Subject: New haul truck for our own pits

Hello,

We run the equipment works of a group of open-pit copper mines, and we build and maintain the fleet ourselves. We need a driver-operated haul truck: rigid, two-axle, rear-tipping, diesel-electric, and able to draw power from our trolley line on the ramps. We plan to build 50 a year.

It must carry 363 t and weigh 242 t empty. Laden, it climbs 8% ramps with 2% rolling resistance, at 22 km/h under the line, and must still climb them on diesel alone. On the flat we want 45 km/h laden. The body should go up in 25 s and end with its floor at 38° or steeper. One fuel fill must last a 12-hour shift.

The line has two wires 3,140 mm apart, 9.2 to 9.8 m above the road, at 2,600 V DC, with 2,400 A for each truck. Drivers stray up to 0.9 m off centre. We stock 59/80R63 tyres on 63 x 44 inch rims, so please keep to those.

Roads and workshop doors allow 20 m of length, 10.5 m of width and 9.5 m of height with the line gear down. Our shovels load over side walls up to 7.8 m high.

The pits are dusty, and rocks on the road can double a wheel's load for a moment. A driver and a trainer ride along, and need a second way down if the main one is blocked. Anyone on the ground must be able to stop the truck. No control wiring may become live from the line.

We aim at 4.5 million euros a truck without tyres, and at most 300,000 euros of one-off tooling. Our works does heavy plate work, folding, welding, machining and painting. Foundries, forges, gear cutters, heat treaters, rubber and plastics moulders and the usual component makers supply us.

Regards,
Head of fleet engineering

## Design

**What the wheels feel**

The ramp and the rocks size most of this truck. My mass estimate comes to 255 t dry, 13 t over the target, so I calculate with 618 t laden. An 8% ramp plus 2% rolling resistance asks 618 × 9.81 × 0.10 = 606 kN. On a laden tyre radius of about 1.775 m that is 538 kN m a side.

I put a third of the load on the front axle, so each of the six tyres carries about 1.0 MN, and 2.0 MN over a rock.

**Two sources, one link**

The line and the diesel feed one 2,600 V DC link. The alternator comes in through a rectifier, the trolley wires through a breaker and a choke. Each rear side has its own inverter, a 2,300 kW motor in the axle box and a bought 43.7:1 planetary gearbox. It gives 630 kN m continuously and 1,100 kN m at stall. One central motor would need a differential and a drive shaft to each side, so it loses.

Under the line, 4,600 kW over 606 kN gives 7.6 m/s, or 27 km/h before gear losses. On the 3,000 kW diesel, with 85% reaching the wheels, it is about 15 km/h.

**Keeping the collectors off the body**

The canopy is the obvious high place for pantographs, but it tips. I put them on a portal of 150 mm box section that stands on the deck and reaches forward over the radiator. Folded, the carbon strips stand 8.58 m above the road. The linkage lifts them about 2.1 m, to 10.7 m on unladen tyres, which leaves room for tyre squash and pitching under a 9.8 m wire.

The strips are flat for 1,030 mm each side of their centre, against 0.9 m of straying. They can't grow much: the horns of the two poles already come within about 130 mm of each other.

The simplest raising drive bolts to the pantograph's base. That base is live, and a 24 V cable would have to climb past the insulators to it. So the drive stands on an earthed post beside the base and turns the main shaft through a glass-epoxy shaft. At the drive, earthed steel stays about 155 mm from live steel; the insulators under the base are 140 mm high.

**The front corner**

A sliding pillar that is both kingpin and spring is compact, but takes the wheel's offset in bending. Less the wheel's own weight the load there is 0.9 MN, and 0.9 MN × 0.99 m = 0.89 MN m. I use two A-arms 1,120 mm apart, which turn that into a pair of 0.79 MN side loads, and a gas strut that is spared this bending.

The strut stands on the lower arm, so the load also passes down through the lower ball joint. A radial spherical bearing offers little area that way. I add an axial one, GX 180, on the same centre: 0.9 MN over 24,750 mm² is 36 MPa. The 120 mm radial bearing keeps the side load.

Just outboard of the strut's ribs the arm is 530 x 100 mm. There 0.9 MN × 270 mm gives about 270 MPa, and 540 MPa over a rock. S355 would yield, so the arms are 42CrMo4 plate.

The strut pushes with 0.9 × 1,360 / 950 = 1.3 MN on a collar across the frame. Upright columns over the rails would leave it 0.99 m outside them, or 100 MPa in the collar's 500 x 600 x 40 box. Leaning the columns out 18° cuts the overhang to 0.40 m and the stress to 41 MPa. Diaphragms over the columns and strut pads lead the load into the box's side walls.

**Frame, axle and body**

Two box rails 240 mm wide, with 50 mm webs, carry everything. Three cross tubes pass through them. The axle box hangs on a triangular upper link and two drag links, so the rear struts carry no sideways load.

The body's floor is 20 mm wear plate on ribs with 850 mm between them. The payload presses with 3.56 MN / 73.7 m² = 48 kPa on average, which bends the plate to about 43 MPa. The ribs, 400 x 280 x 20, reach 2.57 m past the sills and carry 2.8 m of floor there, at about 105 MPa.

Two hoist cylinders push 1.95 MN each on an arm of 3.26 m, 12.7 MN m in all. The payload asks 3.56 MN × 2.71 m = 9.6 MN m, and the body a little over 1 MN m.

**What the tooling money decides**

Cast knuckles, hubs, spindles and axle cases would be the natural shapes. Their patterns would eat the 300,000 euros, and 50 trucks a year spread them thinly. So these pieces are plates, rings and tubes, cut, welded and then machined only where something fits. The lugs for the suspension's pins are line bored after welding. Wheel flanges are stress relieved and turned after welding, because the rim centres on their spigot. Pins are forged: they are simple shapes, and a truck uses 44 of them.

Cabinets, ladders and tanks are cut and folded sheet. Engine, alternator, motors, gearboxes, cylinders, bearings, brake calipers and power electronics are bought.

Each rim has 40 M36 bolts. One at 535 kN holds 80 kN by friction, so the ring holds 3.2 MN. A doubled wheel load with half the stall torque asks 2.0 + 0.78 = 2.8 MN.

**People, cables, assembly**

A powered ladder folds down from a platform 2,150 mm up, and a stair climbs from there to the deck. A fixed ladder on each side of the radiator leads down to the bumper as a second way. Stop buttons in the cab and on the bumper open one relay chain, which drops the inverters' gate supply, the line breaker and the brake release.

Three motor cables a side run along the rails and loop into the axle box, with slack for its travel. Brake hoses do the same at the knuckles. Metal face seals keep dust out of the hubs, and the spherical bearings need no grease.

The frame is welded first. Suspension and axle follow, then the engine, tanks, deck with cab and cabinets, wheels, body, portal, and last the pantographs. A hatch in the axle box opens to the rear brakes, and one keeper bolt holds each of the 44 pins.

**Against the brief**

- Payload 363 t: to be tested. The hoist and floor carry it on paper. The tyre maker must accept about 103 t a tyre.
- Empty mass 242 t: missed, at an estimated 255 t dry. Will the buyer take that, or 350 t of payload at the same gross weight?
- Ramp: met, 630 against 538 kN m a side. Under the line about 27 km/h before losses; on diesel about 15 km/h.
- 45 km/h laden: met, about 50 km/h at the drives' rated speed.
- Body up in 25 s: met, 541 litres at 1,530 l/min is 21 s. Floor angle: met, 49° of tip less its 7° slope is 42°.
- A shift's fuel: to be tested. The tank holds about 5,400 litres, or 450 l/h for 12 hours.
- Wire height and spacing: met by geometry. Straying: to be tested, together with the contact force. Upright, the truck has 130 mm to spare, but a lean of 1° uses that up. So 100 mm of each horn must become flat carbon, which leaves 230 mm, or 1.3° under a 9.8 m wire. The ramps' cross-fall and the truck's roll must still be checked against that.
- Length 17.8 m, width 9.52 m, height 8.58 m, side walls 7.05 m: all met.
- Doubled wheel load: missed as drawn, and to be tested. The lower arm (540 MPa) and the knuckle pin (about 600 MPa) go on the rig first. 42CrMo4 this thick yields at about 550 MPa, so the arm needs S890QL plate, good for about 830 MPa, and the pin 30CrNiMo8, good for about 800 MPa.
- Second way down: missed by its last step. The fixed ladders end at the bumper, whose top is 1.8 m above the road, so a hanging ladder is still needed; one step would leave rises of 0.9 m.
- Stop from the ground: met at the front, missed at the sides and rear. The only station is at the bumper's right end. Each side and the tail need one too, reached from clear of the wheels: at the sides on arms out from the tanks, and at the tail, where the rails end 3.15 m up, by a pull cord.
- Control wiring kept off the line: met by layout at the pantographs. At the line breaker, the inverters and the deck openings shared with power cables it rests on insulation alone, to be tested. There the control cables need their own openings and earthed screens, and inside the breaker and the inverters reinforced insulation or an earthed screen must part the 24 V side from the line.
- Line current: met, 4,600 kW at 2,600 V is about 1,770 A before losses, against 2,400 A.
- Driver and trainer: met, the cab has two seats. Stocked tyres and rims: met, all six wheels use them, but an inner rear one comes off only after its gearbox. Dust: to be tested.
- Price and tooling: not costed. Welded plate and bought drives serve them.

Weak spots I accept for now:
- The axial bearing must tilt 10° at the end of travel, about 2° more than such bearings usually allow with full contact, and the radial ones at the knuckle about 4° more. Their makers must agree. If not, the knuckles need bearings made for the full 10°.
- The feet of the collar columns are the collar's most loaded welds. They need full penetration and ground toes.
- The brake resistor is rated for 4,500 kW, but its box breathes through 0.48 m² a side. That suits the 1.9 MW of an empty descent at 45 km/h, not the full rating. A laden truck sent back downhill is pushed by 618 × 9.81 × 0.06 = 364 kN, so its drives must hold it to 15 km/h, or 1.5 MW.
- Folded, each pantograph's coupling rod pulls about 12 kN on an M12 shoulder screw. A rest under the head would relieve it.
- On laden tyres the boarding ladder's foot ends about 20 mm above the road.
- The guardrails stand 929 mm above the deck, to be checked against site rules. The trade asks at least 1,000 mm, so they must grow by 100 mm.

The model that follows shows none of these changes yet. Its release waits for them all, and for the buyer's answer on the mass.

design.py (build123d, millimetres) builds the pieces and their assembly, and ends with product, the parts list, where each made piece names the folder of its shop programs. Its other words: bodies: what moves as one, the first standing still; joins: how the copies of a body hold; joints: a tree, each at 0 in the pose drawn; loops: pins that close a linkage; couples: gears, screws, belts and cables; rolls: how it runs on the floor; cables: drawn only; order: each copy with the way it comes from, and how far; show: about six seconds of the product at work; along: threaded on before the wire is fixed; carries: the load of its use; yearly: how many are made in a year; spec: the ratings, loads, sizes and flows of such a product; drives: what moves each axis; tools: tool points with their payload. Part 1 of 6:

FILE: design.py
"""Diesel-electric mine truck of the 363 t class, with trolley assist. It faces -y; the front axle stands at y = 0."""

import functools
import math
from collections import namedtuple

from build123d import *


PAYLOAD_KG, EMPTY_KG = 363000, 242000

# ---- Wheels: tyre 59/80R63 on a 63 x 44 inch rim with 5 inch flanges
TYRE_D, TYRE_W, TREAD_DEPTH, TREAD_BARS = 4023, 1496, 116, 36
BEAD_D, RIM_W, RIM_FLANGE, RIM_BORE, RIM_HALF = 1600, 1118, 127, 1530, 620
RIM_DISC_AT, RIM_DISC_T, RIM_DISC_BORE = 480, 40, 1310
WHEEL_FLANGE_D, WHEEL_FLANGE_T, WHEEL_PCD, WHEEL_BOLTS = 1500, 60, 1410, 40
SPIGOT_D, SPIGOT_H, SPIGOT_LEAD, SPIGOT_BORE = RIM_DISC_BORE - 0.4, 20, 3, 1230  # centres the rim's disc and takes its radial load
AXLE_Z = TYRE_D / 2
WHEELBASE, FRONT_WHEEL_X, INNER_WHEEL_X, DUAL_PITCH = 6553, 3650, 2152, 1858
OUTER_WHEEL_X = INNER_WHEEL_X + DUAL_PITCH

# ---- Pinned joints: a flanged pin through two lugs, round a spherical bearing or a bush
Pin = namedtuple("Pin", "d gap lug nose ring ring_w ball sleeve eye")
SMALL = Pin(d=120, gap=160, lug=60, nose=140, ring=180, ring_w=70, ball=160, sleeve=128, eye=150)  # ISO 12240-1, GE 120
LARGE = Pin(d=180, gap=240, lug=80, nose=200, ring=260, ring_w=80, ball=225, sleeve=194, eye=200)  # ISO 12240-1, GE 180
Thrust = namedtuple("Thrust", "d od height ball ball_od ball_h cup_bore cup_h drop")  # drop: from the sphere's centre to the ball's back
AXIAL = Thrust(d=180, od=320, height=86, ball=340, ball_od=299, ball_h=74, cup_bore=225, cup_h=62, drop=67.5)  # ISO 12240-3, GX 180
SMALL_BALL_W, THRUST_SEAT_D, THRUST_SEAT_BORE, THRUST_PILOT_D, THRUST_PILOT_H, THRUST_PRESS = 85, 290, 156, 168, 8, 0.06  # the lower ball joint's thrust bearing
PIN_PLAY, PIN_FLANGE, PIN_FLANGE_T, PIN_PROUD, KEEPER_OUT, END_PLAY = 0.2, 50, 25, 5, 25, 0.4
PIN_BOSS_D, PIN_BOSS_H = 40, 10
LINK_T, BUSH_D, LUG_REACH, LUG_FOOT, EYE_REACH, EYE_FOOT = 100, 150, 240, 320, 220, 200
SHOULDER, FORK_LAP, THRUST_T, SPLINE_PLAY, SKIM = 8, 200, 10, 1, 0.25
WELD_GAP, RELIEF, PRESS, RING_PRESS = 0.15, 12, 0.1, 0.08
CLEARANCE = {4: 4.5, 12: 13.5, 20: 22, 24: 26, 36: 39}
PITCH = {4: 0.7, 12: 1.75, 20: 2.5, 24: 3, 36: 4}
TAP_DEPTH = 70
SHOULDER_SLOPE = math.tan(math.radians(31))  # a bearing's shoulder has the cone of the 118 degree boring tool, and is not faced flat

# ---- Body, in its own frame: x across, u along the floor from its front edge, w square to the floor
BODY_Y, BODY_Z, FLOOR_SLOPE, TIP = 1900, 4120, 7, 49
FLOOR_L, FLOOR_T, FLOOR_HALF, BILGE, FLOOR_LIP = 9450, 20, 3900, 390, 750
SIDE_X, SIDE_T, SIDE_LOW, SIDE_FRONT, SIDE_REAR = FLOOR_HALF + BILGE, 10, 500, 2950, 1570
STAKE_W, STAKE_H, BODY_HALF = 260, 180, 4480
WALL_T, WALL_EDGE, WALL_CROWN, WALL_STAKE_X, WALL_STAKE_L = 12, 3100, 3480, (850, 2500), 2500
RIB_FIRST, RIB_PITCH, RIBS, RIB_W, RIB_LOW, RIB_L, RIB_T = 300, 1250, 8, 400, -300, 3650, 20
SILL_H, SILL_FROM, SILL_L = 250, 100, 4575
SILL_LOW = RIB_LOW - SILL_H
PAD_W, PAD_L, PAD_H, PAD_U, PAD_BOLTS = 230, 500, 80, (2300, 3350, 4400), [(0, -280), (0, 280)]
HINGE_PAD_T, SILL_WEB_T = 60, 20
HINGE_U, HINGE_W, HOIST_U, HOIST_W, HOIST_X = 5840, -850, 2350, -560, 1500
CANOPY_Y, CANOPY_HALF, CANOPY_CREASE, CANOPY_EDGE_Z, CANOPY_CROWN, CANOPY_T, CANOPY_SKIRT = -2480, 4150, 1630, 7090, 250, 6, 130
FASCIA_H, DEFLECTOR_Y, DEFLECTOR_RISE, DEFLECTOR_HALF = 480, -900, 490, 4080
CANOPY_BRACKET_X, CANOPY_BRACKET_Z, WING_Z = 1150, 6830, 7010
EJECTOR_L, EJECTOR_RIB, EJECTOR_HOLE = 1850, 5, 135


def body_point(u, w):
    """The truck's y and z of a point of the body."""
    c, s = math.cos(math.radians(FLOOR_SLOPE)), math.sin(math.radians(FLOOR_SLOPE))
    return BODY_Y + u * c - w * s, BODY_Z + u * s + w * c


def polar(centre, radius, angle):
    return centre[0] + radius * math.cos(math.radians(angle)), centre[1] + radius * math.sin(math.radians(angle))


# ---- Frame
BUMPER_L, BUMPER_D, BUMPER_H, BUMPER_WALL, BUMPER_Y, BUMPER_TOP = 5260, 620, 520, 20, -3310, 1800
BUMPER_FRONT, BUMPER_BACK, BUMPER_LOW = BUMPER_Y - BUMPER_D / 2, BUMPER_Y + BUMPER_D / 2, BUMPER_TOP - BUMPER_H
TOW_X, TOW_HOLE, CAP_T = 1720, 125, 12
RAIL_X, RAIL_W, RAIL_T, RAIL_WEB_T, RAIL_BEND, RAIL_END = 960, LARGE.gap, 25, 50, 150, 8000
RAIL_IN, RAIL_OUT = RAIL_X - RAIL_W / 2, RAIL_X + RAIL_W / 2
BAY_TOP, BAY_LOW, TAIL_TOP, TAIL_LOW = 2500, 1700, 3750, 3150
RAIL_TOP = [(BUMPER_BACK, 1750), (-2850, 1750), (-2200, BAY_TOP), (1400, BAY_TOP), body_point(1850, SILL_LOW - PAD_H), body_point(4750, SILL_LOW - PAD_H), (7400, TAIL_TOP), (RAIL_END, TAIL_TOP)]
RAIL_LOW = [(BUMPER_BACK, 1330), (-2750, 1330), (-2150, BAY_LOW), (1400, BAY_LOW), (2400, 1400), (3400, 1400), (6100, TAIL_LOW), (RAIL_END, TAIL_LOW)]
TAIL_LAMP_Z = (3620, 3280)  # tail and brake lamp, reversing lamp
TORQUE_TUBE, TORQUE_TUBE_D, TORQUE_TUBE_HALF, TORQUE_REACH = (2900, 1900), 711, 1850, 700
LINK_TUBE, LINK_TUBE_D, LINK_REACH = (3900, 3100), 508, 560
TAIL_TUBE, TAIL_TUBE_D, CROSS_TUBE_WALL, CROSS_TUBE_HALF = (7330, 3450), 406, 25, RAIL_OUT + 30
COLUMN_W, COLUMN_D, COLLAR_LOW, COLLAR_W, COLLAR_H, COLLAR_HALF = 220, 500, 4305, 500, 600, 2400
COLLAR_WALL, COLLAR_R, COLUMN_TOP_X, DIAPHRAGM_PITCH, DIAPHRAGM_H, STRUT_PAD_L = 40, 60, 1550, 190, 460, 400  # the columns lean out to the struts' seats
STEER_BEAM_Y, STEER_BEAM_W, STEER_BEAM_H, STRUT_PAD_T = -1700, 200, 450, 80
HINGE, HOIST_TOP, HOIST_LUG_ANGLE = body_point(HINGE_U, HINGE_W), body_point(HOIST_U, HOIST_W), -10
HOIST_LOW = polar(TORQUE_TUBE, TORQUE_REACH, HOIST_LUG_ANGLE)
TANK_PLATE_T, TANK_PAD_T, TANK_ARM_Z, TANK_ARM = 40, 60, 2850, 300
TANK_Y, TANK_L, TANK_LOW, TANK_H, TANK_T, FUEL_W, OIL_W = 2620, 1750, 1450, 1850, 8, 1700, 900
FILLER_T, PORT_BACK, PORT_UP, RETURN_BACK, RETURN_UP, BAFFLE_Y = 40, 300, 250, 110, 350, 3280
FUEL_HOSE, FUEL_PITCH, OIL_HOSE, RETURN_HOSE = 40, 70, 170, 100
TANK_X = TORQUE_TUBE_HALF + TANK_PLATE_T + TANK_PAD_T
TANK_BOLTS = [(y, z) for y in (-220, 220) for z in (500, 950, 1250)]  # from the torque tube

# ---- Front suspension and steering
ARM_PIVOT_X, ARM_PIVOT_Y, LOWER_Z, UPPER_Z, LOWER_BALL_X, UPPER_BALL_X = 1300, 420, 1450, 2570, 2660, 2580
ARM_ROOT_X, ARM_ROOT_HALF, ARM_SWING = ARM_PIVOT_X + EYE_REACH, 500, 8.8
STRUT_LOW, STRUT_TOP = (2250, 1720), (1950, COLLAR_LOW - STRUT_PAD_T - LUG_REACH)
KNUCKLE_X, KNUCKLE_T, KNUCKLE_HALF, KNUCKLE_LOW, FOOT_ARM_T, CARRIER_T, CARRIER_D = 2880, 100, 720, 850, 200, 50, 1440
FOOT_NOSE, FOOT_STEP_R, FOOT_RELIEF = 170, 175, 6
TIE_OUT, TIE_IN, TIE_D, LEVER_Y, LEVER_WING, STEER_LOCK = (2450, 1000), (200, 1000), 90, 100, 500, 32
STEER_BASE_Y = STEER_BEAM_Y + STEER_BEAM_W / 2 + LUG_REACH

# ---- Hubs on two opposed taper roller bearings
Hub = namedtuple("Hub", "bearing_d bearing_od bearing_w inner outer collar collar_t bore spindle spindle_wall ring ring_t barrel barrel_wall retainer retainer_pcd retainer_bolts")
FRONT = Hub(500, 700, 120, 3230, 4130, 600, 200, 300, 457, 60, 860, 180, 762, 50, 570, 400, 6)
REAR = Hub(860, 1080, 140, 1560, 3150, 960, 120, 700, 813, 60, 1260, 200, 1168, 60, 940, 780, 12)
Flange = namedtuple("Flange", "d pcd bolts thread")
CAP_FLANGE, DISC_FLANGE, GEAR_FLANGE = Flange(FRONT.ring, 780, 8, 24), Flange(920, 810, 20, 36), Flange(1290, 1190, WHEEL_BOLTS, 36)
RETAINER_T, HUB_CAP_T, SEAL_W, SEAL_SQUEEZE, SEAL_STRETCH = 40, 20, 50, 0.1, 0.025
FRONT_DISC_D, FRONT_DISC_T, FRONT_CALIPERS, FRONT_CALIPER_R, CALIPER_BOLT_Y = 1240, 40 - 2 * SKIM, (-15, 25, 150, 180, 210), 660, 75

# ---- Rear axle
AXLE = (WHEELBASE, AXLE_Z)
AXLE_D, AXLE_T, AXLE_HALF, AXLE_RING_T, AXLE_RING_BORE, AXLE_PCD, AXLE_BOLTS, AXLE_REACH = 1800, 40, 1180, 80, 1400, 1600, 24, 1170
SPINDLE_FLANGE_T, AXLE_FRAME_X, AIR_WAYS, AIR_WAY_R, AIR_WAY_D = 180, (400, 760), (45, 90, 135, 225, 270, 315), 530, 90
MOTOR_X, MOTOR_D, MOTOR_L, MOTOR_PCD, ROTOR_D, SHAFT_D, SUN_D = AXLE_HALF + AXLE_RING_T, 1240, 850, 1120, 700, 180, 116
REAR_DISC_D, REAR_DISC_T, REAR_DISC_AT, REAR_CALIPERS, REAR_CALIPER_R = 700, 30 - 2 * SKIM, (-1000, -1140), (0, 180), 520
GEAR_X, GEAR_D, GEAR_L, GEAR_RING_R, GEAR_FLANGE_T, GEAR_RATIO, SECOND_STAGE = REAR.outer + REAR.ring_t, 1100, 950, 470, 50, 43.7, 3.9
CARRIER_SPLINES, DISC_SPLINES = (6, 60, REAR.bore / 2 + 25), (4, 40, SHAFT_D / 2 + 12)  # count, width, radius over the teeth
DRAG_X, DRAG_LUG_ANGLE, DRAG_AXLE_ANGLE, TRIANGLE_X, REAR_STRUT_ANGLE = 600, -40, 209, 500, -15
TRIANGLE_LUG_ANGLE = math.degrees(math.asin((AXLE_Z + AXLE_REACH - LINK_TUBE[1]) / LINK_REACH))  # the link lies level
DRAG_FRONT, DRAG_REAR = polar(TORQUE_TUBE, TORQUE_REACH, DRAG_LUG_ANGLE), polar(AXLE, AXLE_REACH, DRAG_AXLE_ANGLE)
TRIANGLE_BASE, TRIANGLE_TIP = polar(LINK_TUBE, LINK_REACH, TRIANGLE_LUG_ANGLE), polar(AXLE, AXLE_REACH, 90)
REAR_STRUT_LOW, REAR_STRUT_TOP = polar(AXLE, AXLE_REACH, REAR_STRUT_ANGLE), (HINGE[0], 2920)
LARGE_EYE_REACH, AXLE_HEAVE, AXLE_ROLL = 320, 3, 2.5
APEX_R, APEX_T, APEX_KEEPER_T, APEX_PCD, APEX_BOLTS = 240, 120, 40, 330, 8

# ---- Cylinders: outside, bore, rod, pin to barrel, stroke, stroke used as drawn, pin to pin as drawn
Ram = namedtuple("Ram", "pin od bore rod neck stroke out length")
RAM_CAP, PISTON, GLAND, RAM_PLAY = 40, 80, 110, 0.3
FRONT_STRUT = Ram(SMALL, 360, 310, 270, 190, 303, 151.5, math.dist(STRUT_LOW, STRUT_TOP))
REAR_STRUT = Ram(LARGE, 440, 380, 320, 260, 239, 119.5, math.dist(REAR_STRUT_LOW, REAR_STRUT_TOP))
STEERING_RAM = Ram(SMALL, 240, 200, 110, 170, 560, 280, LEVER_Y - STEER_BASE_Y)
HOIST_RAM = Ram(LARGE, 440, 380, 350, 260, 1470, 10, math.dist(HOIST_LOW, HOIST_TOP))
HOIST_STAGE_BORE, HOIST_ROD_D, FRONT_STRUT_GLAND = 300, 230, 1000

# ---- Power module
CRANK_Z, ENGINE_FRONT, ENGINE_REAR, ALTERNATOR_L, ALTERNATOR_D = 2600, -2550, 1000, 1450, 1400
ENGINE_FEET, ALTERNATOR_FOOT_Y, POWER_FOOT_T = (-1900, -550), 1220, 50
RADIATOR_Y, RADIATOR_D, RADIATOR_HALF, RADIATOR_H, RADIATOR_BOLT_X, RADIATOR_BOLT_Y, FAN_D = -3400, 380, 1380, 2950, 1200, -3480, 2400
PUMP_PCD, BLOWER_Z, DUCT_D = 700, 290, 360

# ---- Shroud, grille and decks
DECK_Z, DECK_T, DECK_HALF, DECK_FRONT, DECK_REAR, DECK_NOSE = 5150, 20, 3880, -2650, 1000, -3950
DECK_LOW = DECK_Z - DECK_T
BEAM_W, BEAM_H, BEAM_WALL, FOOT_T = 150, 200, 12, 25
BEAM_Z, MAIN_BEAM_X, MAIN_BEAM_FRONT, SIDE_BEAM_X = DECK_LOW - BEAM_H / 2, 1775, -3650, DECK_HALF - BEAM_W / 2
BEAM_WAY_Y = 700
CROSS_BEAM_Y = (DECK_FRONT + BEAM_W / 2, -1500, DECK_REAR - BEAM_W / 2)
SHROUD_HALF, SHROUD_LEAN, SHROUD_Y, SHROUD_LOW, POST_W, POST_D = 1850, 6, -3475, BUMPER_TOP + FOOT_T, 350, 250
GRILLE_HALF, GRILLE_T, GRILLE_BAR, GRILLE_FROM, GRILLE_PITCH, GRILLE_Y, HEADER_H = SHROUD_HALF - POST_W, 6, 50, 90, 970, -94, 300
GRILLE_H = GRILLE_PITCH - GRILLE_BAR
GRILLE_SLOT, GRILLE_SLOT_PITCH, GRILLE_COLUMNS, GRILLE_ROWS = (380, 56), (420, 80), 6, 9
HIGH_LAMPS = [(s * 1370, z) for s in (-1, 1) for z in (135, 390)]  # on their panel
LAMP_BOLTS, LAMP_THREAD, LAMP_WAY, WASHER_T = [(-60, 0), (60, 0)], 22, 14, 4
LOW_LAMPS = [(s * x, 85) for s in (-1, 1) for x in (620, 880)]
SHROUD_BOLTS, DECK_FOOT_BOLTS = [(1600, -3130), (1760, -3130)], [(1620, -120), (1620, 120), (1930, 0)]
CLEANER_X, CLEANER_W, CLEANER_FRONT, CLEANER_L, CLEANER_H, CLEANER_LID, CLEANER_EAR_X = 3270, 940, -2700, 1300, 900, 440, 2735
LADDER_X, LADDER_W, LADDER_LOW, LADDER_TOP, LADDER_PITCH = 2250, 540, (-3400, 1860), (-2790, 5100), 165
RAIL_D, RAIL_WALL, RAIL_H, RAIL_R, RAIL_FOOT_W, RAIL_FOOT_T = 42, 4, 900, 130, 80, 8
RAIL_Z = DECK_Z + RAIL_FOOT_T
WING_RAIL, SIDE_RAIL, NOSE_RAIL = (2600, 3740, -2600), (-2470, 940, 3830), (-1100, 1560, -3680)  # from, to, where
SIDE_SPAN = 1660  # two hoops a side
MIRROR_Z, MIRROR_POSTS = 6360, ((-3835, -2600), (3480, -2554))

# ---- Stair and boarding ladder
STAIR_X, STAIR_Z, STAIR_RISE, STAIR_GOING, STAIR_STEPS, STAIR_OUT, STAIR_W, STRINGER_T, STRINGER_H = 1650, 2150, 200, 210, 14, -4608, 608, 8, 280
TREAD_H = 40
LANDING_X, LANDING_Z = STAIR_X - STAIR_STEPS * STAIR_GOING, STAIR_Z + STAIR_STEPS * STAIR_RISE
LANDING_W, PLATFORM_W, PLATFORM_BACK, TRAY_T, TRAY_H = 660, 1000, -3700, 6, 170
BOARDING_X, BOARDING_W, BOARDING_L, BOARDING_PITCH, BOARDING_PIVOT, BOARDING_SHAFT = 2250, 560, 2050, 270, (-4760, 2200), 40

# ---- Cab and the boxes on the deck: x from, x to, y from, y to, height
CAB, CAB_MOUNT_H, CAB_FLOOR_T, SKIN = (1500, 3170, -1900, 300, 1560), 60, 15, 4
CAB_Z = DECK_Z + CAB_MOUNT_H + CAB_FLOOR_T
CAB_MOUNTS = [(x, y) for x in (CAB[0] - 60, CAB[1] + 60) for y in (-1250, 100)]
WINDSCREEN, SIDE_WINDOW, DOOR_WAY, GLASS_T, GLASS_LAP = (1440, 840, 960), (640, 700, 1030), (680, 1380, 770), 6, 30  # width, height, middle
SIDE_WINDOW_Y, DOOR_Y, SEATS, CONSOLE = -1460, -520, [(2750, -650), (1950, -650)], (2750, -1600)
CABINET, TROLLEY_BOX, GRID_BOX = (-950, 950, -300, 760, 1550), (-1400, 1020, -2300, -1250, 780), (-3700, -2020, -1280, 740, 720)
HOOD_FOOT, HOOD_BOLT, GRID_LID_H, GRID_LID_OUT = 80, 45, 300, 70
CABINET_DOORS, CABINET_DOOR, CABINET_FRONT_T, CAB_WALL_T = (-620, 0, 620), (590, 1400), 12, 5
INVERTERS, RECTIFIER, BREAKER, CHOKE, RESISTOR = [(-620, 330), (620, 330)], (0, 430), (-750, -1880), (350, -1880), (-2860, -240)
BATTERY, BATTERY_HALF = (2050, 555), 350
BOARD_AT, BOARD_SIZE, BOARD_HOLES, STANDOFF, BRACKET_T = (0, -60), (160, 100), [(x, y) for x in (-72, 72) for y in (-42, 42)], 15, 5
SUPPRESSANT, ACCUMULATORS, STACK = [(-3480, -2250), (-2970, -2250), (-3520, -1820)], [(-1500, -250), (-1500, 300)], (-1420, -850)
STACK_D, STACK_H, EXTINGUISHER_X, STUD_PAD_T = 324, 1850, -1720, 25
WAY_D, WIDE_WAY_D, GROMMET_WALL, GROMMET_LIP, EAR_T = 170, 260, 10, 8, 12

# ---- Trolley portal
PORTAL_X, PORTAL_Y, PORTAL_SQ, PORTAL_WALL, PORTAL_SILL_T, PORTAL_TOP, PORTAL_HALF = 1800, (-3830, -2750), 150, 8, 20, 7430, 1950
PORTAL_BOLTS, PORTAL_NOSE, OUTRIGGER_HALF, PORTAL_TIE_Y = [(s * 1620, y) for s in (-1, 1) for y in (-55, 55)], -6125, 2500, -4500
LACING_Z, LACING_RISE = (5350, 6350), 900

# ---- Pantographs, in their own frame: s rearward and h up from the main shaft, z across
PANTO_X, PANTO_Y, INSULATOR_H, INSULATOR_Z, BASE_W, BASE_H, BASE_HALF, BASE_DROP = 1570, -6050, 140, 750, 80, 50, 830, 190
PANTO_Z = PORTAL_TOP + 3 * PORTAL_SQ + STUD_PAD_T + INSULATOR_H + BASE_H + BASE_DROP
KNEE, HEAD, PANTO_RAISE = (1600, 0), (0, 170), 45
COUPLER_LOW, COUPLER_TOP, GUIDE_LOW, GUIDE_TOP = (600, -120), (1850, -60), (1540, -40), (-80, 50)
MAIN_SHAFT_D, KNEE_PIN_D, KNEE_BUSH_D, HEAD_SHAFT_D, SHOULDER_D, ARM_W, ARM_H, PANTO_T = 50, 24, 44, 30, 16, 60, 100, 15
SHAFT_LUG_Z, PANTO_DRIVE_Z, KNEE_T, SHAFT_PLAY, WELD_PLAY, DRIVE_FOOT_T = 90, -1060, 25, 0.1, 0.3, 25
SHAFT_END_Z, SHAFT_GRIP, DRIVE_L, DRIVE_SEAT = -430, 170, 200, (170, 350, 25)  # each drive stands on the earthed portal, inboard of its live base
BRIDGE_S, TIP_BAR_S, UPPER_H, UPPER_SQ, TIP_HALF = 1400, 130, 110, 50, 780
STRIP_S, STRIP_SQ, STRIP_HALF, HORN, HORN_DROP, ROCKER_H, CARBON_T = 160, 40, 1180, 320, 90, 60, 25


# ================================================================ Ways of building a piece
piece = functools.cache


def outline(points):
    """Edges of a closed outline, counter-clockwise: (x, y) is a corner, (x, y, r) an arc about that centre."""
    rings = [(Vector(p[0], p[1]), p[2] if len(p) > 2 else 0) for p in points]
    straights = []
    for (a, ra), (b, rb) in zip(rings, rings[1:] + rings[:1]):
        turn = math.atan2(b.Y - a.Y, b.X - a.X) - math.acos((ra - rb) / (b - a).length)
        out = Vector(math.cos(turn), math.sin(turn))
        straights.append((a + out * ra, b + out * rb))
    with BuildLine() as line:
        for (p, q), (onward, _) in zip(straights, straights[1:] + straights[:1]):
            Line(p, q)
            if (onward - q).length > 1e-6:
                TangentArc(q, onward, tangent=q - p)
    return line.edges()


def rectangle(x0, x1, y0, y1, r=0):
    corners = [(x0 + r, y0 + r), (x1 - r, y0 + r), (x1 - r, y1 - r), (x0 + r, y1 - r)]
    return [(*c, r) for c in corners]


def window(x, y, w, h, r):
    return rectangle(x - w / 2, x + w / 2, y - h / 2, y + h / 2, r)


def circle_of(pcd, count, first=0):
    return [polar((0, 0), pcd / 2, first + k * 360 / count) for k in range(count)]


def sized(points, d):
    return [(x, y, d) for x, y in points]


def clear(points, thread):
    return sized(points, CLEARANCE[thread])


def sketch(shape, holes=(), windows=()):
    """A face: a diameter or an outline, less round holes (x, y, d) and windows (outlines)."""
    cuts = [Face(Wire(outline(w))) for w in windows]
    with BuildSketch() as face:
        if isinstance(shape, list):
            make_face(outline(shape))
        else:
            Circle(shape / 2)
        for d in sorted({h[2] for h in holes}):
            with Locations(*[h[:2] for h in holes if h[2] == d]):
                Circle(d / 2, mode=Mode.SUBTRACT)
        if cuts:
            add(cuts, mode=Mode.SUBTRACT)
    return face.sketch


def noted(builder, **blank):
    """The piece, with a note of its blank and its worked holes for the shop."""
    part = builder.part
    part.blank = blank
    return part


def plate(shape, t, holes=(), taps=(), bores=(), windows=(), pins=(), seats=()):
    """A piece cut from plate, z = 0 to t. pins (x, y, size): a bore with a tapped keeper hole on its +x side.
    seats (x, y, d, depth): a bearing's seat from the top, with a shoulder under it. Thick plate is tapped from the top."""
    bores = [*bores, *((x, y, p.d) for x, y, p in pins)]
    taps = [*taps, *((x + p.d / 2 + KEEPER_OUT, y, 20) for x, y, p in pins)]
    deep = t > LINK_T
    with BuildPart() as part:
        extrude(sketch(shape, [*holes, *bores, *((x, y, d - 2 * SHOULDER) for x, y, d, _ in seats), *((x, y, d - PITCH[d] * deep) for x, y, d in taps)], windows), t, dir=(0, 0, 1))
        for x, y, d, depth in seats:
            drill((x, y, t), (0, 0, -1), d, depth)
            with Locations((x, y, t - depth)):
                Cone(d / 2 - SHOULDER - 1, d / 2, (SHOULDER + 1) * SHOULDER_SLOPE, align=(Align.CENTER, Align.CENTER, Align.MAX), mode=Mode.SUBTRACT)
        if deep and taps:
            with Locations(*[(x, y, t) for x, y, _ in taps]):
                Hole(taps[0][2] / 2, TAP_DEPTH)
    return noted(part, kind="plate", t=t, shape=shape, holes=holes, taps=taps, bores=bores, windows=windows, seats=seats)


def splines(count, width, radius, play=0):
    """Outlines of straight-sided teeth, or with play of their grooves."""
    corners = rectangle(radius - 60, radius + play, -width / 2 - play, width / 2 + play)
    return [[polar((0, 0), math.hypot(x, y), heading((0, 0), (x, y)) + k * 360 / count) for x, y, _ in corners] for k in range(count)]


def legs_of(profile, t, r):
    """For each leg of a folded profile: its start, its way, where its flat part begins and ends, and the turn that follows it."""
    points = [Vector(*p) for p in profile]
    ways = [(b - a).normalized() for a, b in zip(points, points[1:])]
    turns = [math.degrees(math.atan2(a.cross(b).Z, a.dot(b))) for a, b in zip(ways, ways[1:])] + [0]
    backs = [0] + [(r + t * (turn > 0)) * math.tan(math.radians(abs(turn) / 2)) for turn in turns]
    return [(points[k], ways[k], backs[k], (points[k + 1] - points[k]).length - backs[k + 1], turns[k]) for k in range(len(ways))]


def folded(profile, t, r, spans, holes=(), taps=(), windows=()):
    """Sheet folded to a profile in XY, the metal on its left, inner radius r. spans: (z0, z1), or one such for each corner.
    holes and taps are (leg, along, z, d); windows are (leg, outline in along and z)."""
    spans = spans if isinstance(spans, list) else [spans] * len(profile)
    with BuildPart() as part:
        for k, (start, way, begin, end, turn) in enumerate(legs_of(profile, t, r)):
            left = Vector(-way.Y, way.X)
            (z0, z1), (z2, z3) = spans[k], spans[k + 1]
            flat = sketch([(begin, z0), (end, z2), (end, z3), (begin, z1)], [h[1:] for h in (*holes, *taps) if h[0] == k], [w for leg, w in windows if leg == k])
            extrude(Plane(start, x_dir=way, z_dir=-left) * flat, t, dir=left)
            if turn:
                root = start + way * end
                centre = root + left * (r + t if turn > 0 else -r)
                revolve(Plane(root, x_dir=left, z_dir=way) * sketch(rectangle(0, t, z2, z3)), Axis(centre, (0, 0, math.copysign(1, turn))), abs(turn))
    return noted(part, kind="folded", t=t, r=r, profile=profile, spans=spans, holes=holes, taps=taps, windows=windows)


def channel(width, depth, t, length, r=None, **cuts):
    """A folded U: its web on y = 0, its legs toward +y, z = 0 to length."""
    return folded([(-width / 2, depth), (-width / 2, 0), (width / 2, 0), (width / 2, depth)], t, r or 2.5 * t, (0, length), **cuts)


SEAM = -90


def rolled(d, t, half, arc, windows, holes=(), taps=()):
    """Plate rolled about z to the outside diameter d, from the angle SEAM on. windows are (middle, arc, width); holes and taps (angle, z, d)."""

    def sector(start, sweep, inner, outer, reach, mode):
        revolve(Rot(0, 0, start) * (Plane.XZ * sketch(rectangle(inner, outer, -reach, reach))), Axis.Z, sweep, mode=mode)

    with BuildPart() as part:
        sector(SEAM, arc, d / 2 - t, d / 2, half, Mode.ADD)
        for middle, sweep, width in windows:
            sector(middle - sweep / 2, sweep, d / 2 - 2 * t, d / 2 + t, width / 2, Mode.SUBTRACT)
        for angle, z, size in (*holes, *taps):
            drill((*polar((0, 0), d / 2, angle), z), (*polar((0, 0), -1, angle), 0), size, t + 1)
    return noted(part, kind="rolled", t=t, d=d, half=half, arc=arc, windows=windows, holes=holes, taps=taps)


def box_section(w, h, wall, r=None):
    return dict(type="box", w=w, h=h, wall=wall, r=r or 2 * wall)


def tube_section(d, wall):
    return dict(type="tube", d=d, wall=wall)


def bar_section(d):
    return dict(type="round", d=d)


def section_face(section):
    with BuildSketch() as face:
        if section["type"] == "box":
            w, h, wall, r = section["w"], section["h"], section["wall"], section["r"]
            RectangleRounded(w, h, r)
            RectangleRounded(w - 2 * wall, h - 2 * wall, r - wall, mode=Mode.SUBTRACT)
        else:
            Circle(section["d"] / 2)
            if "wall" in section:
                Circle(section["d"] / 2 - section["wall"], mode=Mode.SUBTRACT)
    return face.sketch


def sawn(section, length, mitres=(0, 0), taps=(), holes=()):
    """A length of stock section along z. taps and holes are (mouth, way in, d) and pass one wall."""
    spare = [section.get("w", section.get("d")) * 2 * bool(m) for m in mitres]
    with BuildPart() as part:
        extrude(Plane.XY.offset(-spare[0]) * section_face(section), length + sum(spare))
        for z, mitre, keep in zip((0, length), mitres, (Keep.TOP, Keep.BOTTOM)):
            if mitre:
                split(bisect_by=Plane((0, 0, z), z_dir=(-math.tan(math.radians(mitre)), 0, 1)), keep=keep)
        for mouth, way, d in (*taps, *holes):
            drill(mouth, way, d, section["wall"] + 1)
    return noted(part, kind="sawn", section=section, length=length, mitres=mitres, taps=taps, holes=holes)


def ground_shaft(bar, length):
    """Bar along z, ground to run in a bore of the bar's own size."""
    with BuildPart() as part:
        extrude(sketch(bar - SHAFT_PLAY), length, dir=(0, 0, 1))
    return noted(part, kind="sawn", section=bar_section(bar), length=length, mitres=(0, 0), taps=(), holes=(), ground=bar - SHAFT_PLAY)


def end_cap(section):
    """Closes a box section; the hole lets it breathe while it is welded."""
    return plate(window(0, 0, section["w"], section["h"], section["r"]), CAP_T, holes=[(0, 0, 20)])


def on_top(section, points, d):
    """Holes in a box section's +y wall, at (x, z)."""
    return [((x, section["h"] / 2, z), (0, -1, 0), d) for x, z in points]


def beneath(section, points, d):
    return [((x, -section["h"] / 2, z), (0, 1, 0), d) for x, z in points]


def bent(points, section=tube_section(RAIL_D, RAIL_WALL), r=RAIL_R):
    """Tube bent in XY through these corners."""
    with BuildPart() as part:
        with BuildLine() as path:
            FilletPolyline(*points, radius=r)
        way = (Vector(*points[1]) - Vector(*points[0])).normalized()
        sweep(Plane(points[0], x_dir=(-way.Y, way.X, 0), z_dir=way) * section_face(section), path.line)
    return noted(part, kind="bent", points=points, section=section, r=r)


def turned(profile, holes=()):
    """A profile (r, z) revolved about z."""
    with BuildPart() as part:
        spin(profile)
        for x, y, z, d, depth in holes:
            drill((x, y, z), (0, 0, -1), d, depth)
    return noted(part, kind="turned", profile=profile, holes=holes)


def spin(profile, axis=Axis.Z, mode=Mode.ADD):
    """Feature: a profile (r, along) revolved about the x or z axis."""
    corners = [(r, 0, a) if axis == Axis.Z else (a, r, 0) for r, a in profile]
    revolve(Face(Wire.make_polygon(corners)), axis, mode=mode)


def block(x0, x1, y0, y1, z0, z1, r=0, mode=Mode.ADD):
    """Feature: a block between these faces, its upright edges rounded to r."""
    extrude(Plane.XY.offset(z0) * sketch(rectangle(x0, x1, y0, y1, r)), z1 - z0, dir=(0, 0, 1), mode=mode)


def boss(foot, way, d, length, mode=Mode.ADD):
    """Feature: a round boss from foot along way."""
    extrude(Plane(foot, z_dir=way) * sketch(d), length, dir=way, mode=mode)


def drill(mouth, way, d, depth):
    boss(mouth, way, d, depth, Mode.SUBTRACT)


UP, DOWN, LEFT, RIGHT, FORE, AFT = (0, 0, 1), (0, 0, -1), (1, 0, 0), (-1, 0, 0), (0, -1, 0), (0, 1, 0)


def along_x(x=0, y=0, z=0, turn=0):
    """Lays a piece's z along +x; its x and y then are the truck's y and z, turned by turn."""
    return Location(Plane((x, y, z), x_dir=AFT, z_dir=LEFT)) * Rot(0, 0, turn)


def along_y(x=0, y=0, z=0, turn=0):
    """Lays a piece's z along -y; its x and y then are the truck's x and z, turned by turn."""
    return Location(Plane((x, y, z), x_dir=LEFT, z_dir=FORE)) * Rot(0, 0, turn)


def facing(point, way):
    return Location(Plane(point, z_dir=way))


def heading(a, b):
    return math.degrees(math.atan2(b[1] - a[1], b[0] - a[0]))


Spar = namedtuple("Spar", "place length mitres")


def spar(a, b, face_a, face_b):
    """A brace from a to b whose ends are mitred to faces with these normals."""
    way = (Vector(b) - Vector(a)).normalized()
    across = (Vector(face_a) - way * way.dot(Vector(face_a))).normalized()
    mitres = tuple(math.degrees(math.atan(-across.dot(Vector(n)) / way.dot(Vector(n)))) for n in (face_a, face_b))
    return Spar(Location(Plane(a, x_dir=across, z_dir=way)), math.dist(a, b), mitres)


FLIP = Rot(180, 0, 0)
BODY = Pos(0, BODY_Y, BODY_Z) * Rot(FLOOR_SLOPE, 0, 0)
SHROUD = Pos(0, SHROUD_Y, SHROUD_LOW) * Rot(SHROUD_LEAN, 0, 0)


# ================================================================ Pins, lugs and bearings
def flanged_pin(size, far_lug=None):
    """A forging with a centre boss at each end; the keeper bolt passes its flange."""
    r, length = (size.d - PIN_PLAY) / 2, size.lug + size.gap + (far_lug or size.lug) + PIN_PROUD
    flange, top, hub = size.d / 2 + PIN_FLANGE, PIN_FLANGE_T, PIN_BOSS_D / 2
    shank = [(0, -length - PIN_BOSS_H), (hub, -length - PIN_BOSS_H), (hub, -length), (r - 1, -length), (r, 3 - length), (r, 0)]
    head = [(flange, 0), (flange, top - 1), (flange - 1, top), (hub, top), (hub, top + PIN_BOSS_H), (0, top + PIN_BOSS_H)]
    return turned(shank + head, [(size.d / 2 + KEEPER_OUT, 0, top, CLEARANCE[20], top)])


def bush(bore, d, length):
    a, b, z = bore / 2, (d + PRESS) / 2, length / 2
    return turned([(a, 1 - z), (a + 1, -z), (b - 1, -z), (b, 1 - z), (b, z - 1), (b - 1, z), (a + 1, z), (a, z - 1)])


def spherical_ring(size):
    with BuildPart() as part:
        Cylinder(size.ring / 2, size.ring_w)
        Sphere(size.ball / 2 + 0.15, mode=Mode.SUBTRACT)
    return part.part


def spherical_ball(size):
    """The inner ring and its two spacer sleeves, whose collars bear on the lugs; drawn as one"""
    length = size.gap - END_PLAY / 2
    with BuildPart() as part:
        Sphere(size.ball / 2)
        Cylinder(size.sleeve / 2, length)
        with Locations(*[(0, 0, s * (length - THRUST_T) / 2) for s in (-1, 1)]):
            Cylinder(size.ball / 2, THRUST_T)
        Cylinder(size.d / 2, size.gap + size.ball, mode=Mode.SUBTRACT)
    return part.part


def seat_for(size, x=0):
    """A press seat whose shoulder centres the bearing in a link and takes its thrust."""
    return [(x, 0, size.ring - RING_PRESS, (LINK_T + size.ring_w) / 2)]


def fork_outline(nose, reach, foot, lap=FORK_LAP):
    """An eye whose two tails straddle a link, to be welded along both; the slot's corners are relieved."""
    slot, tail = LINK_T / 2 + WELD_GAP, -reach - lap
    half = [(-reach, foot / 2), (tail, slot + 30), (tail, slot), (RELIEF - reach, slot), (RELIEF - reach, slot - RELIEF), (-reach, slot - RELIEF)]
    return [*((x, -y) for x, y in half[::-1]), (0, 0, nose), *half]


def lug_outline(nose, reach, foot):
    return [(-reach, -foot / 2), (0, 0, nose), (-reach, foot / 2)]


def saddle_lug(tube_d, reach, foot):
    """A lug that sits on a round tube whose axis lies reach behind the bore."""
    seat = tube_d / 2 + WELD_GAP
    heel = reach - math.sqrt(seat**2 - (foot / 2) ** 2) + 30
    return plate(lug_outline(LARGE.nose, heel, foot), LARGE.lug, holes=[(-reach, 0, 2 * seat)], pins=[(0, 0, LARGE)])


@piece
def make_small_pin():
    return flanged_pin(SMALL)


@piece
def make_large_pin():
    return flanged_pin(LARGE)


@piece
def make_knuckle_pin():
    return flanged_pin(SMALL, FOOT_ARM_T)


@piece
def make_pivot_bush():
    return bush(SMALL.d, BUSH_D, SMALL.gap - END_PLAY)


@piece
def make_small_bearing_ring():
    return spherical_ring(SMALL)


@piece
def make_small_bearing_ball():
    return spherical_ball(SMALL)


@piece
def make_knuckle_bearing_ball():
    """With its upper sleeve only, for a hanging wheel: the wheel's load cannot reach it along the pin."""
    with BuildPart() as part:
        add(spherical_ball(SMALL))
        split(bisect_by=Plane.XY.offset(-SMALL_BALL_W / 2), keep=Keep.TOP)
    return part.part


@piece
def make_thrust_bearing_ball():
    """The convex washer, under the lower arm; the origin is the centre that it shares with the radial bearing."""
    with BuildPart() as part:
        extrude(Plane.XY.offset(-AXIAL.drop) * sketch(AXIAL.ball_od, [(0, 0, AXIAL.d)]), AXIAL.ball_h, dir=DOWN)
        Sphere(AXIAL.ball / 2, mode=Mode.INTERSECT)
    return part.part


@piece
def make_thrust_bearing_cup():
    """The concave washer; it lies on the foot arm and centres itself, so that side loads go to the radial bearing."""
    with BuildPart() as part:
        extrude(Plane.XY.offset(-AXIAL.drop - AXIAL.height) * sketch(AXIAL.od, [(0, 0, AXIAL.cup_bore)]), AXIAL.cup_h, dir=UP)
        Sphere(AXIAL.ball / 2 + 0.15, mode=Mode.SUBTRACT)
    return part.part


@piece
def make_thrust_seat():
    """Bears on the lower arm's underside at z = 0, with a pilot in the arm and one in the convex washer; its bore lets the pin lean."""
    bore, rim, low = THRUST_SEAT_BORE / 2, THRUST_SEAT_D / 2, LINK_T / 2 - AXIAL.drop
    upper, lower, top, bottom = (THRUST_PILOT_D + THRUST_PRESS) / 2, (AXIAL.d + THRUST_PRESS) / 2, THRUST_PILOT_H, low - THRUST_PILOT_H
    return turned([(bore, bottom), (lower - 1, bottom), (lower, bottom + 1), (lower, low), (rim, low), (rim, 0), (upper, 0), (upper, top - 1), (upper - 1, top), (bore, top)])


@piece
def make_large_bearing_ring():
    return spherical_ring(LARGE)


@piece
def make_large_bearing_ball():
    return spherical_ball(LARGE)


@piece
def make_small_lug():
    return plate(lug_outline(SMALL.nose, LUG_REACH, LUG_FOOT), SMALL.lug, pins=[(0, 0, SMALL)])


@piece
def make_small_eye():
    return plate(lug_outline(SMALL.eye, EYE_REACH, EYE_FOOT), LINK_T, bores=[(0, 0, SMALL.ring - RING_PRESS)])


@piece
def make_arm_eye():
    return plate(fork_outline(SMALL.eye, EYE_REACH, 2 * SMALL.eye), LINK_T, seats=seat_for(SMALL))


@piece
def make_large_eye():
    return plate(fork_outline(LARGE.eye, LARGE_EYE_REACH, 280), LINK_T, seats=seat_for(LARGE))


APEX_HOLES = circle_of(APEX_PCD, APEX_BOLTS)


@piece
def make_apex_eye():
    """Takes the axle's side load both ways: its bearing lies between a shoulder and a bolted keeper."""
    return plate(fork_outline(APEX_R, LARGE_EYE_REACH, 360, 300), APEX_T, taps=sized(APEX_HOLES, 20), seats=[(0, 0, LARGE.ring - RING_PRESS, LARGE.ring_w)])


@piece
def make_apex_keeper():
    return plate(APEX_PCD + 80, APEX_KEEPER_T, holes=[(0, 0, LARGE.ring - 2 * SHOULDER), *clear(APEX_HOLES, 20)])


def hex_bolt(d, length, flats, head):
    with BuildPart() as part:
        with BuildSketch():
            RegularPolygon(flats / 2, 6, major_radius=False)
        extrude(amount=head)
        boss((0, 0, 0), DOWN, d, length)
    return part.part


@piece
def make_bolt_m12():
    return hex_bolt(12, 25, 18, 7.5)


@piece
def make_short_bolt_m12():
    return hex_bolt(12, 16, 18, 7.5)


@piece
def make_long_bolt_m12():
    return hex_bolt(12, 30, 18, 7.5)


@piece
def make_short_bolt_m20():
    return hex_bolt(20, 25, 30, 12.5)


def hex_nut(d, flats, height):
    with BuildPart() as part:
        with BuildSketch():
            RegularPolygon(flats / 2, 6, major_radius=False)
            Circle(d / 2, mode=Mode.SUBTRACT)
        extrude(amount=height)
    return part.part


@piece
def make_nut_m12():
    return hex_nut(12, 18, 10.8)


@piece
def make_nut_m20():
    return hex_nut(20, 30, 22)


@piece
def make_washer_m12():
    return plate(44, WASHER_T, holes=clear([(0, 0)], 12))


@piece
def make_bolt_m20():
    return hex_bolt(20, 45, 30, 12.5)


@piece
def make_long_bolt_m20():
    return hex_bolt(20, 80, 30, 12.5)


@piece
def make_bolt_m24():
    return hex_bolt(24, 80, 36, 15)


@piece
def make_long_bolt_m24():
    return hex_bolt(24, 220, 36, 15)


@piece
def make_bolt_m36():
    return hex_bolt(36, 90, 55, 22.5)


@piece
def make_long_bolt_m36():
    return hex_bolt(36, 240, 55, 22.5)


# ================================================================ Frame: welded from plate and tube, with no cast nodes
BUMPER, COLLAR = box_section(BUMPER_D, BUMPER_H, BUMPER_WALL), box_section(COLLAR_W, COLLAR_H, COLLAR_WALL, COLLAR_R)
COLUMN = spar((RAIL_X, 0, BAY_TOP), (COLUMN_TOP_X, 0, COLLAR_LOW), UP, UP)
DIAPHRAGM_X = [x + s * DIAPHRAGM_PITCH / 2 for x in (COLUMN_TOP_X, STRUT_TOP[0]) for s in (-1, 1)]
RADIATOR_BOLTS = [(s * RADIATOR_BOLT_X, RADIATOR_BOLT_Y) for s in (-1, 1)]
EXTINGUISHER_Z, STOP_PLATE_X = 1700, -2330


def both_sides(points):
    return [(s * x, y) for s in (1, -1) for x, y in points]


@piece
def make_bumper():
    feet = [(y - BUMPER_Y, x + BUMPER_L / 2) for x, y in both_sides(SHROUD_BOLTS) + RADIATOR_BOLTS]
    front = [((-BUMPER_D / 2, EXTINGUISHER_Z - BUMPER_TOP + BUMPER_H / 2, EXTINGUISHER_X + BUMPER_L / 2), (1, 0, 0), 20), ((-BUMPER_D / 2, 0, STOP_PLATE_X + BUMPER_L / 2), (1, 0, 0), 20)]
    return sawn(BUMPER, BUMPER_L, taps=on_top(BUMPER, feet, 20) + front)


@piece
def make_bumper_cap():
    return end_cap(BUMPER)


@piece
def make_tow_lug():
    return plate(lug_outline(110, 110, 440), 100, holes=[(0, 0, TOW_HOLE)])


@piece
def make_push_block():
    return plate([(-220, 180), (-220, -120), (0, -170, 130), (220, -120), (220, 180)], 100, holes=[(0, -170, TOW_HOLE)])


@piece
def make_rail_web():
    tubes = [(*TORQUE_TUBE, TORQUE_TUBE_D), (*LINK_TUBE, LINK_TUBE_D), (*TAIL_TUBE, TAIL_TUBE_D)]
    return plate(RAIL_LOW + RAIL_TOP[::-1], RAIL_WEB_T, holes=[(y, z, d + 2 * WELD_GAP) for y, z, d in tubes])


@piece
def make_rail_top_flange():
    """Runs from the tail forward; the bolts of the pads and of the power module go into it."""
    width, profile = RAIL_W - 2 * RAIL_WEB_T, RAIL_TOP[::-1]
    pads = [(2, math.dist(profile[2], body_point(u + du, SILL_LOW - PAD_H)), width / 2, 20) for u in PAD_U for _, du in PAD_BOLTS]
    feet = [(4, profile[4][0] - y, width / 2, 24) for y in (*ENGINE_FEET, ALTERNATOR_FOOT_Y)]
    return folded(profile, RAIL_T, RAIL_BEND / 2, (0, width), taps=pads + feet)


@piece
def make_rail_bottom_flange():
    return folded(RAIL_LOW, RAIL_T, RAIL_BEND, (0, RAIL_W - 2 * RAIL_WEB_T))


@piece
def make_rail_cap():
    return plate(rectangle(RAIL_IN, RAIL_OUT, TAIL_LOW, TAIL_TOP), RAIL_T, holes=[(RAIL_X, (TAIL_LOW + TAIL_TOP) / 2, 40)], taps=[(RAIL_X, z, 12) for z in TAIL_LAMP_Z])


@piece
def make_torque_tube():
    return sawn(tube_section(TORQUE_TUBE_D, CROSS_TUBE_WALL), 2 * TORQUE_TUBE_HALF)


@piece
def make_link_tube():
    return sawn(tube_section(LINK_TUBE_D, CROSS_TUBE_WALL), 2 * CROSS_TUBE_HALF)


@piece
def make_tail_tube():
    return sawn(tube_section(TAIL_TUBE_D, CROSS_TUBE_WALL), 2 * CROSS_TUBE_HALF)


@piece
def make_torque_tube_lug():
    return saddle_lug(TORQUE_TUBE_D, TORQUE_REACH, 520)


@piece
def make_link_tube_lug():
    return saddle_lug(LINK_TUBE_D, LINK_REACH, 420)


@piece
def make_tail_cheek():
    """Carries the body's hinge above the rail and the rear strut below it."""
    drop = REAR_STRUT_TOP[1] - HINGE[1]
    return plate([(0, drop, LARGE.nose), (0, 0, LARGE.nose)], LARGE.lug, pins=[(0, 0, LARGE), (0, drop, LARGE)], taps=[(-120, -220, 12)])


@piece
def make_collar_column():
    return sawn(box_section(COLUMN_W, COLUMN_D, COLLAR_WALL, COLLAR_R), COLUMN.length, COLUMN.mitres)


@piece
def make_collar_beam():
    return sawn(COLLAR, 2 * COLLAR_HALF, taps=on_top(COLLAR, [(y, x + COLLAR_HALF) for x, y in both_sides(DECK_FOOT_BOLTS)], 20))


@piece
def make_collar_diaphragm():
    """Stands in the collar over a column's wall or the strut's pad, and leads their load into its webs; it stops short of the top wall."""
    half, clip = COLLAR_W / 2 - COLLAR_WALL - WELD_GAP, COLLAR_WALL + 10
    return plate([(clip - half, 0), (half - clip, 0), (half, clip), (half, DIAPHRAGM_H), (-half, DIAPHRAGM_H), (-half, clip)], COLLAR_WALL)


@piece
def make_collar_cap():
    return end_cap(COLLAR)


@piece
def make_arm_bracket():
    low, high = LOWER_Z - 120, UPPER_Z + 120
    shape = [(RAIL_OUT, low), (ARM_PIVOT_X, LOWER_Z, SMALL.nose), (ARM_PIVOT_X, UPPER_Z, SMALL.nose), (RAIL_OUT, high)]
    return plate(shape, SMALL.lug, pins=[(ARM_PIVOT_X, z, SMALL) for z in (LOWER_Z, UPPER_Z)])


@piece
def make_strut_pad():
    """Spreads the strut's load to the collar's webs."""
    return plate(window(0, 0, STRUT_PAD_L, COLLAR_W, 20), STRUT_PAD_T)


@piece
def make_steering_beam():
    """Ties the rails together; its ears lie against their outer webs."""
    ear = RAIL_OUT + WELD_GAP
    half = [(RAIL_OUT + 200, BAY_LOW - STEER_BEAM_H), (RAIL_OUT + 200, BAY_LOW + 300), (RAIL_OUT + 60, BAY_TOP - 100), (ear, BAY_TOP - 100), (ear, BAY_LOW - RELIEF), (ear - RELIEF, BAY_LOW - RELIEF), (ear - RELIEF, BAY_LOW)]
    return plate(half + [(-x, z) for x, z in half[::-1]], STEER_BEAM_W)


@piece
def make_lever_tongue():
    return plate(lug_outline(170, LEVER_Y - STEER_BEAM_Y - STEER_BEAM_W / 2, 600), LINK_T, bores=[(0, 0, BUSH_D)], taps=[(-420, 0, 12)])


@piece
def make_tank_arm():
    return sawn(box_section(TANK_ARM, TANK_ARM, 16), TORQUE_TUBE_HALF - RAIL_OUT)


TANK_PLATE = rectangle(-380, 380, -400, 1330, 40)


@piece
def make_tank_plate():
    return plate(TANK_PLATE, TANK_PLATE_T, holes=[*clear(TANK_BOLTS, 36), (0, 0, 80)])


# ================================================================ Tanks
@piece
def make_tank_pad():
    return plate(rectangle(-270, 380, 380, 1330, 40), TANK_PAD_T, taps=sized(TANK_BOLTS, 36))

def tank_shell(width):
    """Inner wall, bottom and outer wall; feed and return pass the inner wall."""
    return folded([(0, TANK_H), (0, 0), (width, 0), (width, TANK_H)], TANK_T, 40, (0, TANK_L), holes=[(0, TANK_H - PORT_UP, PORT_BACK + s * FUEL_PITCH / 2, FUEL_HOSE) for s in (-1, 1)])


def tank_end(width):
    return plate([(48, 48, 48), (width - 48, 48, 48), (width, TANK_H), (0, TANK_H)], TANK_T)


def tank_baffle(width):
    """Stiffens the wall behind the pad; the liquid passes its holes and its clipped corners."""
    a, b = TANK_T + WELD_GAP, width - TANK_T - WELD_GAP
    return plate([(a + 80, TANK_T), (b - 80, TANK_T), (b, 90), (b, TANK_H - 60), (a, TANK_H - 60), (a, 90)], TANK_T, holes=[(width / 2, z, 450) for z in (400, 1300)])


def tank_lid(width):
    return plate(rectangle(0, width, -TANK_T, TANK_L + TANK_T), TANK_T, holes=[(width - 250, TANK_L / 2, 50)])


@piece
def make_fuel_tank_shell():
    return tank_shell(FUEL_W)


@piece
def make_fuel_tank_end():
    return tank_end(FUEL_W)


@piece
def make_fuel_tank_baffle():
    return tank_baffle(FUEL_W)


@piece
def make_fuel_tank_lid():
    return tank_lid(FUEL_W)


@piece
def make_oil_tank_shell():
    return folded([(-OIL_W, TANK_H), (-OIL_W, 0), (0, 0), (0, TANK_H)], TANK_T, 40, (0, TANK_L), holes=[(2, PORT_UP, PORT_BACK, OIL_HOSE), (2, RETURN_UP, RETURN_BACK, RETURN_HOSE)])


@piece
def make_oil_tank_end():
    return tank_end(OIL_W)


@piece
def make_oil_tank_baffle():
    return tank_baffle(OIL_W)


@piece
def make_oil_tank_lid():
    return tank_lid(OIL_W)


@piece
def make_filler_neck():
    return plate(120, FILLER_T, taps=[(0, 0, 36)])


@piece
def make_tank_breather():
    with BuildPart() as part:
        spin([(10, -FILLER_T), (18, -FILLER_T), (18, 0), (60, 0), (60, 70), (90, 70), (90, 150), (70, 170), (0, 170), (0, 100), (10, 100)])
    return part.part


# ================================================================ Front suspension and steering
def arm_outline(ball_x, shoulder_x, shoulder_y):
    root, half = ARM_ROOT_X, ARM_ROOT_HALF
    return [(root, -half), (shoulder_x, -shoulder_y), (ball_x, 0, SMALL.eye), (shoulder_x, shoulder_y), (root, half), (root, 330), (root + 150, 200), (root + 150, -200), (root, -330)]


@piece
def make_lower_arm():
    """Rests on the thrust bearing; the shoulder under the radial bearing holds a hanging wheel."""
    return plate(arm_outline(LOWER_BALL_X, 2300, 300), LINK_T, bores=[(LOWER_BALL_X, 0, THRUST_PILOT_D)], seats=seat_for(SMALL, LOWER_BALL_X))


@piece
def make_upper_arm():
    """The strut passes through its window."""
    return plate(arm_outline(UPPER_BALL_X, 2250, 390), LINK_T, seats=seat_for(SMALL, UPPER_BALL_X), windows=[[(2040, 0, 250), (2130, 0, 250)]])


@piece
def make_strut_rib():
    drop = STRUT_LOW[1] - LOWER_Z - LINK_T / 2
    return plate([(-540, -drop), (SMALL.nose, -drop), (0, 0, SMALL.nose), (-540, 50 - drop)], SMALL.lug, pins=[(0, 0, SMALL)])


@piece
def make_knuckle_plate():
    h = KNUCKLE_HALF
    return plate([(-250, -KNUCKLE_LOW), (480, -KNUCKLE_LOW), (480, -400), (330, 0), (230, h), (-230, h), (-330, 0)], KNUCKLE_T)


@piece
def make_knuckle_lug():
    return plate([(KNUCKLE_X - UPPER_BALL_X, -190), (KNUCKLE_X - UPPER_BALL_X, 190), (0, 0, SMALL.nose)], SMALL.lug, pins=[(0, 0, SMALL)])


TIE_FROM_BALL, BALL_TO_KNUCKLE = (TIE_OUT[0] - LOWER_BALL_X, TIE_OUT[1]), KNUCKLE_X - LOWER_BALL_X
STEERING_ARM = [(BALL_TO_KNUCKLE, -200), (BALL_TO_KNUCKLE, 450), (*TIE_FROM_BALL, SMALL.nose), (-SMALL.nose, 450), (0, 0, SMALL.nose)]


@piece
def make_steering_arm():
    """Lies over the lower ball and the tie rod's end."""
    return plate(STEERING_ARM, SMALL.lug, pins=[(0, 0, SMALL), (*TIE_FROM_BALL, SMALL)])


FOOT_STEP = [(-2 * FOOT_STEP_R, -2 * FOOT_STEP_R, 0), (FOOT_STEP_R, -2 * FOOT_STEP_R, 0), (0, 0, FOOT_STEP_R), (-2 * FOOT_STEP_R, FOOT_STEP_R, 0)]
FOOT_DROP = FOOT_ARM_T + SMALL.gap / 2
FOOT_STEP_Z = FOOT_DROP - AXIAL.drop - AXIAL.height


def handed(corners, hand):
    """An outline for the left side (hand 1), or its mirror image for the right (-1)."""
    return [(hand * x, *rest) for x, *rest in corners][::hand]
